**Kick-off: 1000 ml graduated glass laboratory bottle**

Research and teaching laboratories need a reusable bottle in which to mix, store, carry and steam-sterilise media and buffers. We plan 500,000 a year, each complete with its closure.

**Contents**
- It holds 1000 ml with at least 100 ml of air space above.
- Levels can be read every 100 ml, up to at least 800 ml, true to 50 ml.

**Fit**
- The body is 101 mm across (ISO 4796-1), for existing baskets and shaker clamps.
- Closed height is at most 255 mm, for the autoclave shelf. Empty mass, complete, is under 600 g.
- The neck is GL45 to DIN 168-1, 4 mm pitch, with a 30 ±0.3 mm mouth. Customers' GL45 closures must fit our neck, and ours must fit theirs.

**Use**
- A gloved hand closes it watertight with no more than 2.5 N m.
- It goes through steam at 121 °C with the closure in place, and the steam must get in and out.
- It is stored down to -20 °C and survives a sudden temperature change of 80 K.
- It is wiped with 70% ethanol or dilute bleach.
- One person pours from it. It empties when tipped no further than 140°, and the last drop does not run down the outside.
- It stands on a 10° slope, empty or full.

**Cost**
Aim for a factory cost of €3.00, packed. Every extra piece or fitting step has to earn its place.

**Means**
We are a general laboratory-ware maker. We mould plastics and rubber, machine metal and plastics, bend sheet and wire, and print, coat and assemble. Glass can be pressed, blown, drawn or lathe-worked, by us or by the trade. Castings, ceramics, springs, seals and fasteners come from regular suppliers.

**Design reasoning**

**What the brief fixes**

The loads are small. A bottle filled to the brim carries about 12 N of liquid. The hard cases are heat, a mouth that varies by 0.6 mm, and 2.5 N m from a gloved hand. At 500,000 a year, about 2,000 bottles leave on each working day, so every piece must take its shape in a tool.

**Glass that takes the shock**

1. *Borosilicate glass 3.3.* A fully restrained surface sees E·α·ΔT/(1-ν). For 80 K that is 64,000 × 3.3e-6 × 80 / 0.8 = 21 MPa. Soda-lime glass is cheaper but would see about 65 MPa, so it loses.

2. *Pressed to a preform, then blown in an iron mould.* Lathe-worked tube gives a good bottle, but not 2,000 a day at this cost. Blowing asks for round corners, an even wall and no lumps.

3. *Wall of 3 mm, thinning to about 2.5 mm on the cone; base of 5 mm at the centre.* A fourth millimetre over some 52,000 mm² of wall adds 52 cm³ × 2.23 = 116 g. That takes the 512 g product to 628 g, over the limit. The neck is thicker, about 6 mm behind the thread, because the brief fixes both thread and mouth.

**A body that can be read and emptied**

4. *Straight bore of 95 mm.* With 101 mm outside and 3 mm walls, each 100 ml takes 100,000/(π × 47.5²) = 14.1 mm. The ticks stand from about 21 to 134 mm above the bench, all on the plain cylinder, where a screen can print them.

5. *Nine enamel ticks, 100 to 900 ml.* Each is 0.8 mm wide and spans 30° of the wall. They are drawn 0.12 mm deep to show their place, but the glass under the enamel is unbroken. Engraving would notch the wall.

6. *Conical shoulder, 33.5° from the axis.* The last liquid leaves when the cone lies level, at 90 + 33.5 = 124° of tilt. A flatter shoulder of 60° would need 150°. A steeper one of 20°, above the same straight scale, needs 89 mm of height instead of 49, which makes the closed bottle about 270 mm tall. A faint ring runs round the shoulder at 156 mm; it is not a volume mark.

7. *Concave base on a ridged standing ring.* The centre is raised 2.5 mm. The bottle rests on three rounded ridges about 0.2 mm high, at radii of 36, 38 and 40 mm; a fourth, near 42 mm, just clears the bench. The ridges keep the hot base from lying flat on the conveyor.

**Sealing a mouth that varies**

8. *A plug lip moulded into the cap, with no liner.* A soft disc would seal well, but it adds a piece, a fitting step and another material in contact with the sample. The cost aim rules it out. A flat seat alone would depend on a perfectly flat glass rim. The lip seals in the bore, and a seat outside it lands on the rim as stop and second seal.

9. *Lip 0.7 mm thick and 5.6 mm long, squeezed 0.24 mm a side.* Mouths of 30.3 to 29.7 mm make that 0.09 to 0.39 mm. The mouth's 2 mm inner round bends the lip in over the last quarter turn. I estimate that the seat lands at about 2.0 N m in the tightest mouth. A 1.0 mm lip would be at least 1.0/0.7 times as stiff and need about 2.9 N m, beyond the brief.

10. *Seat 0.8 mm wide at 35 mm diameter.* It lands within the flat of the rim, which runs from 34 to 37.8 mm. In the widest mouth the lip takes about 0.4 N m, and the other 2.1 N m put some 195 N on the seat, at about 10.8 N mm per newton (5.8 thread friction, 4.4 seat friction, 0.6 lead). Its flat is about 0.4 mm wide, or 44 mm², so the pressure is about 4 MPa, which polypropylene bears.

11. *Three turns of thread.* The threads overlap by 12 mm at 4 mm pitch. The lead angle is atan(4/(π × 45)) = 1.6°, far below the friction angle of about 14°, so the cap stays where it is left. Both threads are drawn as plain 45 mm cylinders; the tools form their profile.

12. *Venting by half a turn.* The cap rises 2 mm and its lip stands about 0.5 mm clear of the glass. Steam then passes through the thread's play. A filter vent would be another piece. If nobody loosens the cap, pressure can burst the hot bottle and scald someone, so the cap's top carries a moulded warning, LOOSEN BEFORE HEATING, in raised letters about 4 mm tall.

**The last drop**

13. *A separate pouring ring.* Water wets glass, and a formed rim must be rounded, so a bare rim dribbles into the thread. Polypropylene wets poorly. The ring's face rises to an edge at 42 mm diameter, where the stream breaks off. A nose covers the rim's outer round, so the drop runs back.

14. *Snap fit.* Three 12° barbs reach 0.5 mm under a 39 mm glass bead. Between them the ring can bend, so I expect about 45 N to press it on. Fitted, it is 42.1 mm across and passes inside the cap's thread crests of at least 42.45 mm.

**One plastic for cap and ring**

15. *Polypropylene.* It bears 121 °C, ethanol and dilute bleach. Polyethylene softens too far in steam. Polyesters and fluoropolymers stand more heat than the brief needs, at a higher price.

16. *Cap 54 mm across and 25 mm high.* The skirt's plain mouth is 48.6 mm wide. The 50 mm skirt would leave only 0.7 mm of wall there, so a wider band, 6 mm high, gives it 2.7 mm. Thirty-six ribs, 0.9 mm proud, serve wet gloves.

**Making**

- Bottle: pressed and blown. A split neck ring forms the thread, ring seat and neck bead. It is then annealed, screen-printed and fired.
- Screw cap: injection moulded, gated in the middle of the roof, on a core that unscrews. Ribs and outside walls have 1° of draft.
- Pouring ring: injection moulded and stripped warm. The nose stretches by 0.45/19.0 = 2.4%. The pin gate sits under a barb, and the ring hangs 0.4 mm above the glass ledge so that the gate's stub is clear.
- Bought parts: none.

**Assembly**

1. Stand the printed, washed bottle on its base.
2. Press the ring on from above, pouring edge up, until all three barbs snap in.
3. Set the cap on square and screw it down to 2 N m.
4. Test samples for leaks and for scale accuracy.

**Check against the brief**

- Capacity: met. Brimful is about 1,180 ml, so 180 ml of air.
- Scale: range met, to 900 ml, by counting the ticks, as they bear no figures. Accuracy to be tested: a bore 1 mm off size shifts the 900 ml mark by about 19 ml.
- Body 101 mm, closed height 230 mm, mass 512 g: met.
- GL45 neck and cap: thread, pitch and mouth met in the design sizes; gauge the first pieces. A customer's closure with a flat liner wider than 38 mm lands on the pouring ring, which must then come off. Question for the buyer: may such closures do without the ring, and so without its pouring edge? The neck's clear length is met: it stays no wider than the thread for 24.1 mm below the rim, and 24 is asked. The round of the neck bead's blend takes up 0.2 mm, so with its corner at 24 mm the length would be only 23.8 mm. The corner therefore lies at 24.3 mm, which leaves about 0.9 mm of bare neck below the bead.
- Watertight within 2.5 N m: to be tested. The cap is meant to be closed with 2 N m, but friction could raise the estimated lip drag.
- Steam at 121 °C: to be tested; materials and vent path suit it. The ring grows about 0.3 mm a side and goes slack, but its barbs still catch by 0.2 mm.
- Storage at -20 °C: to be tested. The lip shrinks about 0.09 mm a side, which leaves 0.15 mm in a true mouth and none in the widest, where the seat seals alone.
- 80 K shock: to be tested; 21 MPa calculated.
- Ethanol and bleach: met by the choice of materials.
- Emptying: met, at 124°. Dripping: to be tested.
- 10° slope: met. The centre of mass is below half height, so it tips at atan(40/115) = 19° or more.
- €3.00: not costed. The choices that serve it are three pieces, no liner, polypropylene and no bought parts.

Trade-offs I accept:
- The 1000 ml level, at about 148.5 mm, falls on the curved shoulder and has no tick.
- A cap heated while tight will take a set in its lip, so users must loosen it first.
- The bottle is not rated for pressure or vacuum.
- For freezing, it should be filled to three quarters at most.

design.py (build123d, millimetres) builds the pieces and their assembly, and ends with product, the parts list, where each made piece names the folder of its shop programs. Its other words: bodies: what moves as one, the first standing still; joins: how the copies of a body hold; joints: a tree, each at 0 in the pose drawn; holds_by: the pair that keeps a setting, or hand, or load; flexible: thin and springy; stops: copies that meet at the end of a range; order: each copy with the way it comes from, and how far; show: about six seconds of the product at work; comes_out: pulls right out; carries: the load of its use; yearly: how many are made in a year; spec: the ratings, loads, sizes and flows of such a product.

FILE: design.py
"""Graduated laboratory bottle, 1000 ml (ISO 4796-1), with GL45 screw cap and pouring ring."""

from math import hypot, pi, radians, sqrt, tan

from build123d import *


# GL45 round thread to DIN 168-1, single start, right-handed; its play of 0.15 to 1.25 is not drawn
THREAD_R = 45 / 2
PITCH = 4
TURNS = 3  # from first catch to seated

# Bottle; heights from the bench
BODY_R, RIM_Z = 101 / 2, 225
WALL, BASE_WALL = 3, 5
STAND_R, STAND_WIDTH = 42, 6
PUSH_UP = 2.5  # concave base
HEEL_R, HEEL_Z, SWEEP_Z = 48.5, 4.5, 18
SHOULDER_Z, SHOULDER_BLEND = 144.5, 45
RIDGE_R, RIDGE_Z, RIDGE_H = 45, 156, 1.4  # faint ring round the shoulder
CONE_R, CONE_Z, CONE_ANGLE = 43.4, 158.2, 33.5
NECK_R, NECK_BLEND = 22, 15
BEAD_R, BEAD_Z, BEAD_UNDER = 25.6, 198.4, 2  # corner of the neck bead, before it is rounded
CORE_R, CORE_Z = 21.1, 204.2  # GL45 minor diameter of 42.2
NECK_CLEAR = 24.3  # rim to the corner of the bead's blend; its round takes 0.2, and GL45 wants 24 no wider than the thread
BORE_R, MOUTH_ROUND = 30 / 2, 2  # GL45 bore
THREAD_FROM, THREAD_TO = 207, 221
SEAT_R, SEAT_Z, RIM_ROUND = 19.5, 224.1, 0.6  # bead for the pouring ring
GROOVE_DEPTH, GROOVE_SLOPE, LEDGE_Z = 0.6, 0.8, 221.8  # groove under it; slope of its roof, radius over height
STIPPLES, STIPPLE_H, STIPPLE_ROUND = 3, 0.35, 1.1  # stipple as rounded rings, since the mould forms only round shapes

# Graduation; its angle counts from the front toward the right
TICKS, TICK_ML = 9, 100
TICK_ANGLE, TICK_ARC = 36, 30
TICK_WIDTH, TICK_DEPTH = 0.8, 0.12  # enamel, screen-printed on the unbroken wall; only drawn as engraved

# Screw cap; heights from the skirt's edge
CAP_R, CAP_H, BAND_H = 54 / 2, 25, 6
CAPPED_H = 230  # bench to top, closed hand-tight
SKIRT_R, TOP_ROUND = 25, 1.5
RIBS, RIB_ROUND, RIB_H, RIB_TOP = 36, 1.4, 0.9, 24.6
DRAFT = 1
ROOF = 2  # a cap's least wall; it leaves the GL45 seal 3 below the ceiling
ENTRY_R = 24.3  # plain mouth of the skirt
STOP_R, STOP_WIDTH = 17.5, 0.8  # seat: lands on the rim as the stop and the second seal
LIP_WALL, LIP_DEPTH, LIP_LEAD = 0.7, 2.6, 0.6  # plug lip: wall, depth below the rim, length of its lead-in
LIP_SQUEEZE = 0.25  # a side, drawn unbent; a mouth of 30 +-0.3 leaves 0.1 to 0.4
LAND, ROOT_ROUND, RIB_DRAFT = 0.4, 0.5, 0.1  # thin edges; root and widening of lip and seat
WARNING = [("LOOSEN", 8), ("BEFORE", -6), ("HEATING", -13)]  # moulded on the top: each line and its place, clear of the gate
WARNING_SIZE, WARNING_H = 6, 0.4  # type size; raised, so that the roof keeps its wall

# Pouring ring; heights from its underside
RING_R, RING_H = 21, 4  # passes inside the cap thread's crests of 42.45
RING_Z = 222.2  # above the bench; its gate's stub hangs clear of the ledge
RING_WALL, FLARE_Z = 0.7, 2.9
RING_GRIP, RING_ENTRY = 0.05, 0.2  # a side: snug on the bead when cold, flared below to lead in and to drain
NOSE, NOSE_LAND = 0.5, 0.25  # covers the rim's edge, so that drops run back; upside down it bars the way
BARBS, BARB_ARC = 3, 12  # the ring bends between them: about 45 N presses it on, 75 N pulls it off
BARB, BARB_PULL = 0.5, 0.1  # catch, more than the 0.35 that the ring grows at 140 C; preload that draws the nose down

SLOPE, TAPER = tan(radians(CONE_ANGLE)), tan(radians(DRAFT))
ROOM_R, ROOM_Z = BODY_R - WALL, SHOULDER_Z + WALL
MOUTH_R = BORE_R + MOUTH_ROUND + 0.5
CEILING = CAP_H - ROOF
CAP_Z = CAPPED_H - CAP_H
CAP_THREAD_FROM, CAP_THREAD_TO = THREAD_TO - TURNS * PITCH - CAP_Z, RIM_Z - CAP_Z
GROOVE_R = SEAT_R - GROOVE_DEPTH
RING_WALL_R = SEAT_R + RING_ENTRY + RING_WALL
BARB_Z = SEAT_Z - (BARB - BARB_PULL) / GROOVE_SLOPE - RING_Z

# Waves of the standing ring; once rounded, their crests touch the bench
HALF_WAVE = STAND_WIDTH / STIPPLES / 2
CREST_Z = STIPPLE_ROUND * (1 - hypot(1, STIPPLE_H / HALF_WAVE))
STIPPLE = [(STAND_R - STAND_WIDTH + n * HALF_WAVE, CREST_Z + n % 2 * STIPPLE_H, STIPPLE_ROUND) for n in range(-1, 2 * STIPPLES + 1)]

# Half sections of the glass: (r, z), or (r, z, radius) at a rounded corner
BOTTLE_OUTSIDE = [
    (0, PUSH_UP), (STAND_R / 3, PUSH_UP, 100), *STIPPLE,  # base
    (HEEL_R, HEEL_Z, 4), (BODY_R, SWEEP_Z, 35),  # heel
    (BODY_R, SHOULDER_Z, SHOULDER_BLEND), (RIDGE_R, RIDGE_Z, 1), (RIDGE_R, RIDGE_Z + RIDGE_H, 1),  # shoulder
    (CONE_R, CONE_Z, 1), (NECK_R, CONE_Z + (CONE_R - NECK_R) / SLOPE, NECK_BLEND),  # cone
    (NECK_R, BEAD_Z - BEAD_UNDER, 0.8), (BEAD_R, BEAD_Z, 1.5),  # neck bead
    (THREAD_R, RIM_Z - NECK_CLEAR, 3), (CORE_R, CORE_Z, 2),
    (CORE_R, THREAD_FROM - 1, 0.6), (THREAD_R, THREAD_FROM), (THREAD_R, THREAD_TO), (CORE_R, LEDGE_Z),  # thread
    (GROOVE_R, LEDGE_Z, 0.6), (GROOVE_R, SEAT_Z - GROOVE_DEPTH / GROOVE_SLOPE, 0.8), (SEAT_R, SEAT_Z, 0.5),  # ring seat
    (SEAT_R, RIM_Z, RIM_ROUND), (0, RIM_Z),  # rim
]
BOTTLE_ROOM = [
    (0, PUSH_UP + BASE_WALL), (STAND_R / 3, PUSH_UP + BASE_WALL, 100),  # floor
    (HEEL_R - WALL, BASE_WALL, 7), (ROOM_R, SWEEP_Z, 30),  # heel
    (ROOM_R, ROOM_Z, SHOULDER_BLEND), (BORE_R, ROOM_Z + (ROOM_R - BORE_R) / SLOPE, 40),  # shoulder
    (BORE_R, RIM_Z, MOUTH_ROUND), (MOUTH_R, RIM_Z), (MOUTH_R, RIM_Z + 1), (0, RIM_Z + 1),  # mouth
]


def turned(corners):
    """The solid that a half section sweeps about Z."""
    with BuildPart() as solid:
        with BuildSketch(Plane.XZ) as section:
            with BuildLine():
                Polyline([corner[:2] for corner in corners], close=True)
            make_face()
            for r, z, radius in (corner for corner in corners if len(corner) == 3):
                fillet(section.vertices().sort_by_distance((r, z))[0], radius)
        revolve(axis=Axis.Z)
    return solid.part


def tick_heights():
    """The level of each further 100 ml, from the inside shape."""
    level = RIM_Z / 2
    held = turned(BOTTLE_ROOM).split(Plane.XY.offset(level), Keep.BOTTOM).volume
    return [round(level + (n * TICK_ML * 1000 - held) / (pi * ROOM_R**2), 1) for n in range(1, TICKS + 1)]


def make_bottle():
    heights = tick_heights()
    tick_r = TICK_WIDTH**2 / (8 * TICK_DEPTH) + TICK_DEPTH / 2
    with BuildPart() as bottle:
        add(turned(BOTTLE_OUTSIDE), rotation=(0, 0, TICK_ANGLE - 90))
        add(turned(BOTTLE_ROOM), mode=Mode.SUBTRACT)
        # Ticks
        with BuildSketch(Plane.XZ.rotated((0, 0, TICK_ANGLE - TICK_ARC / 2 - 90))):
            with Locations([(BODY_R - TICK_DEPTH + tick_r, z) for z in heights]):
                Circle(tick_r)
        revolve(axis=Axis.Z, revolution_arc=TICK_ARC, mode=Mode.SUBTRACT)
    return bottle.part


def make_screw_cap():
    rim = RIM_Z - CAP_Z
    lip_out, lip_in, tip = BORE_R + LIP_SQUEEZE, BORE_R + LIP_SQUEEZE - LIP_WALL, rim - LIP_DEPTH
    stop_in, stop_out = STOP_R - STOP_WIDTH / 2, STOP_R + STOP_WIDTH / 2
    outside = turned([
        (0, 0), (CAP_R, 0), (CAP_R - BAND_H * TAPER, BAND_H, 0.4), (SKIRT_R, BAND_H, 0.5),  # band
        (SKIRT_R - (CAP_H - BAND_H) * TAPER, CAP_H, TOP_ROUND), (0, CAP_H),  # skirt and top
    ])
    room = turned([
        (0, 0), (ENTRY_R, 0), (ENTRY_R - RIB_DRAFT, CAP_THREAD_FROM - 1, 1),  # mouth
        (THREAD_R, CAP_THREAD_FROM), (THREAD_R, CEILING, ROOT_ROUND),  # thread
        (stop_out + RIB_DRAFT, CEILING, ROOT_ROUND), (stop_out, rim, 0.2),  # seat
        (stop_in, rim, 0.2), (stop_in - RIB_DRAFT, CEILING, ROOT_ROUND),
        (lip_out + RIB_DRAFT / 2, CEILING, ROOT_ROUND), (lip_out, tip + LIP_LEAD, 1), (lip_in + LAND, tip),  # lip
        (lip_in, tip), (lip_in - RIB_DRAFT, CEILING, ROOT_ROUND), (0, CEILING),
    ])
    rib = turned([(0, BAND_H - 1), (RIB_ROUND, BAND_H - 1), (RIB_ROUND, RIB_TOP, RIB_ROUND - 0.1), (0, RIB_TOP)])
    with BuildPart() as cap:
        add(outside)
        with PolarLocations(SKIRT_R + BAND_H * TAPER + RIB_H - RIB_ROUND, RIBS):
            add(rib, rotation=(0, -DRAFT, 0))
        add(room, mode=Mode.SUBTRACT)
        # Warning
        with BuildSketch(Plane.XY.offset(CAP_H)):
            for words, y in WARNING:
                with Locations((0, y)):
                    Text(words, WARNING_SIZE, font_style=FontStyle.BOLD)
        extrude(amount=WARNING_H)
    return cap.part


def make_pouring_ring():
    bore_r, nose_r, barb_r, seat_z = SEAT_R - RING_GRIP, SEAT_R - NOSE, SEAT_R - BARB, SEAT_Z - RING_Z
    nose_z = RIM_Z - RING_Z + NOSE - RIM_ROUND * (2 - sqrt(2))  # its underside lies on the rim's round at 45 degrees
    with BuildPart() as barb:
        with BuildSketch(Plane.XZ):
            Polygon(
                (SEAT_R, 0), (RING_WALL_R - LAND, 0), (RING_WALL_R - LAND, seat_z),  # back, within the wall
                (SEAT_R, BARB_Z + BARB / GROOVE_SLOPE), (barb_r, BARB_Z), (barb_r, BARB_Z - 0.2),  # catch, crest and lead-in
                align=None,
            )
        revolve(axis=Axis.Z, revolution_arc=BARB_ARC)
    with BuildPart() as ring:
        add(turned([
            (SEAT_R + RING_ENTRY, 0), (RING_WALL_R, 0), (RING_WALL_R + FLARE_Z * TAPER, FLARE_Z, 0.5),  # underside and wall
            (RING_R, RING_H - LAND), (RING_R, RING_H), (nose_r, nose_z + NOSE_LAND),  # pouring edge and face
            (nose_r, nose_z), (bore_r, nose_z - (bore_r - nose_r)), (bore_r, seat_z),  # nose and bore
        ]))
        with PolarLocations(0, BARBS):
            add(barb.part, rotation=(0, 0, -BARB_ARC / 2))
    return ring.part


if __name__ == "__main__":
    assembly = Compound(children=[
        Location((0, 0, 0)) * make_bottle(),  # Bottle-1
        Location((0, 0, RING_Z)) * make_pouring_ring(),  # Pouring ring-1
        Location((0, 0, CAP_Z)) * make_screw_cap(),  # Screw cap-1
    ])

NECK_THREAD = {"male": True, "d": 2 * THREAD_R, "pitch": PITCH, "from": [0, 0, THREAD_FROM], "to": [0, 0, THREAD_TO]}
CAP_THREAD = {"male": False, "d": 2 * THREAD_R, "pitch": PITCH, "from": [0, 0, CAP_THREAD_FROM], "to": [0, 0, CAP_THREAD_TO]}
OFF, VENT = 360 * TURNS, 180
BLUE = "#1546a8 plastic"
SEAL = ["Screw cap-1", "Bottle-1"]
ON_CAP = {"grip": "Screw cap-1", "at": [SKIRT_R, 0, CAP_Z + (CAP_H + BAND_H) / 2], "hold": "Bottle-1", "source": "worked"}
ON_BODY = {"grip": "Bottle-1", "at": [BODY_R, 0, SHOULDER_Z / 2], "source": "worked"}
OPENING = [[0, 0], [1, 1400], [5, 1100], [20, 1000], [55, 600], [90, 2]]  # degrees, N mm: breakaway from the seat, then the lip's drag
CLOSING = [[90, 2], [55, 700], [20, 1050], [5, 1150], [0, 2000]]  # the lip bends into the bore, then the seat lands

product = {
    "name": "Graduated laboratory bottle 1000 ml, GL45",
    "yearly": 500000,
    "pieces": {
        "Bottle": {"folder": "bottle", "material": "borosilicate glass 3.3", "finish": "clear", "threads": [NECK_THREAD]},
        "Pouring ring": {"folder": "pouring_ring", "material": "PP", "finish": BLUE, "flexible": True},
        "Screw cap": {"folder": "screw_cap", "material": "PP", "finish": BLUE, "threads": [CAP_THREAD]},
    },
    "bodies": {"bottle": ["Bottle-1", "Pouring ring-1"], "cap": ["Screw cap-1"]},
    "joins": [["Pouring ring-1", "Bottle-1", "snap"]],
    # Thread friction holds the cap; after its three turns it is free and lifts straight off, which has no joint
    "joints": [{"name": "cap", "type": "screw", "on": "bottle", "moves": "cap", "at": [0, 0, RIM_Z], "axis": [0, 0, 1],
                "pitch": PITCH, "range": [0, OFF], "comes_out": True, "holds_by": SEAL}],
    "stops": [{"joint": "cap", "at": 0, "between": SEAL}],  # the seat on the rim
    "carries": [{"on": ["Bottle-1"], "newtons": 12}],  # water to the brim
    "order": [
        {"put": ["Bottle-1"]},
        {"put": ["Pouring ring-1"], "from": [0, 0, 1], "travel": 10},
        {"put": ["Screw cap-1"], "from": [0, 0, 1], "travel": 30},  # screwed for the last 12 of these
    ],
    "show": [{"move": {"cap": VENT}, "seconds": 1}, {"move": {"cap": OFF}, "seconds": 2.5}, {"move": {"cap": 0}, "seconds": 2.5}],
    "spec": {
        "size": [2 * BODY_R, 2 * BODY_R, CAPPED_H + WARNING_H],
        "grams": 512,  # empty, with cap and ring
        "mates": [["Bottle-1", "GL45 neck"], ["Screw cap-1", "GL45 cap"]],
        "wetted": ["Bottle-1", "Screw cap-1", "Pouring ring-1"],
        "meets": ["water", "ethanol", "bleach", "autoclave"],
        "range_c": [-40, 140],
        "loads": [{"joint": "cap", "newton_metres": 2}],
        "acts": [
            {"act": "screw cap open", "joint": "cap", "from": 0, "to": OFF, **ON_CAP, "by": [SEAL], "curve": [*OPENING, [OFF, 2]]},
            {"act": "take cap away", "mate": "open mouth", "from": 0, "to": 10, **ON_CAP, "by": ["weight"], "curve": [[0, 0.13], [10, 0.13]]},
            {"act": "lift", "mate": "bench", "from": 0, "to": 100, **ON_BODY, "by": ["weight"], "curve": [[0, 0], [1, 5], [100, 5]]},  # empty; 15 N full
            {"act": "pour", "mate": "beaker", "from": 0, "to": 125, **ON_BODY, "by": ["weight"],
             "curve": [[0, 0], [40, -115], [70, -190], [90, -140], [125, -80]]},  # N mm: its weight tips it on about the grip
            {"act": "screw cap close", "joint": "cap", "from": OFF, "to": 0, **ON_CAP, "by": [SEAL], "curve": [[OFF, 2], *CLOSING]},
            {"act": "loosen cap to vent", "joint": "cap", "from": 0, "to": VENT, **ON_CAP, "by": [SEAL], "curve": [*OPENING, [VENT, 2]]},
        ],
    },
}
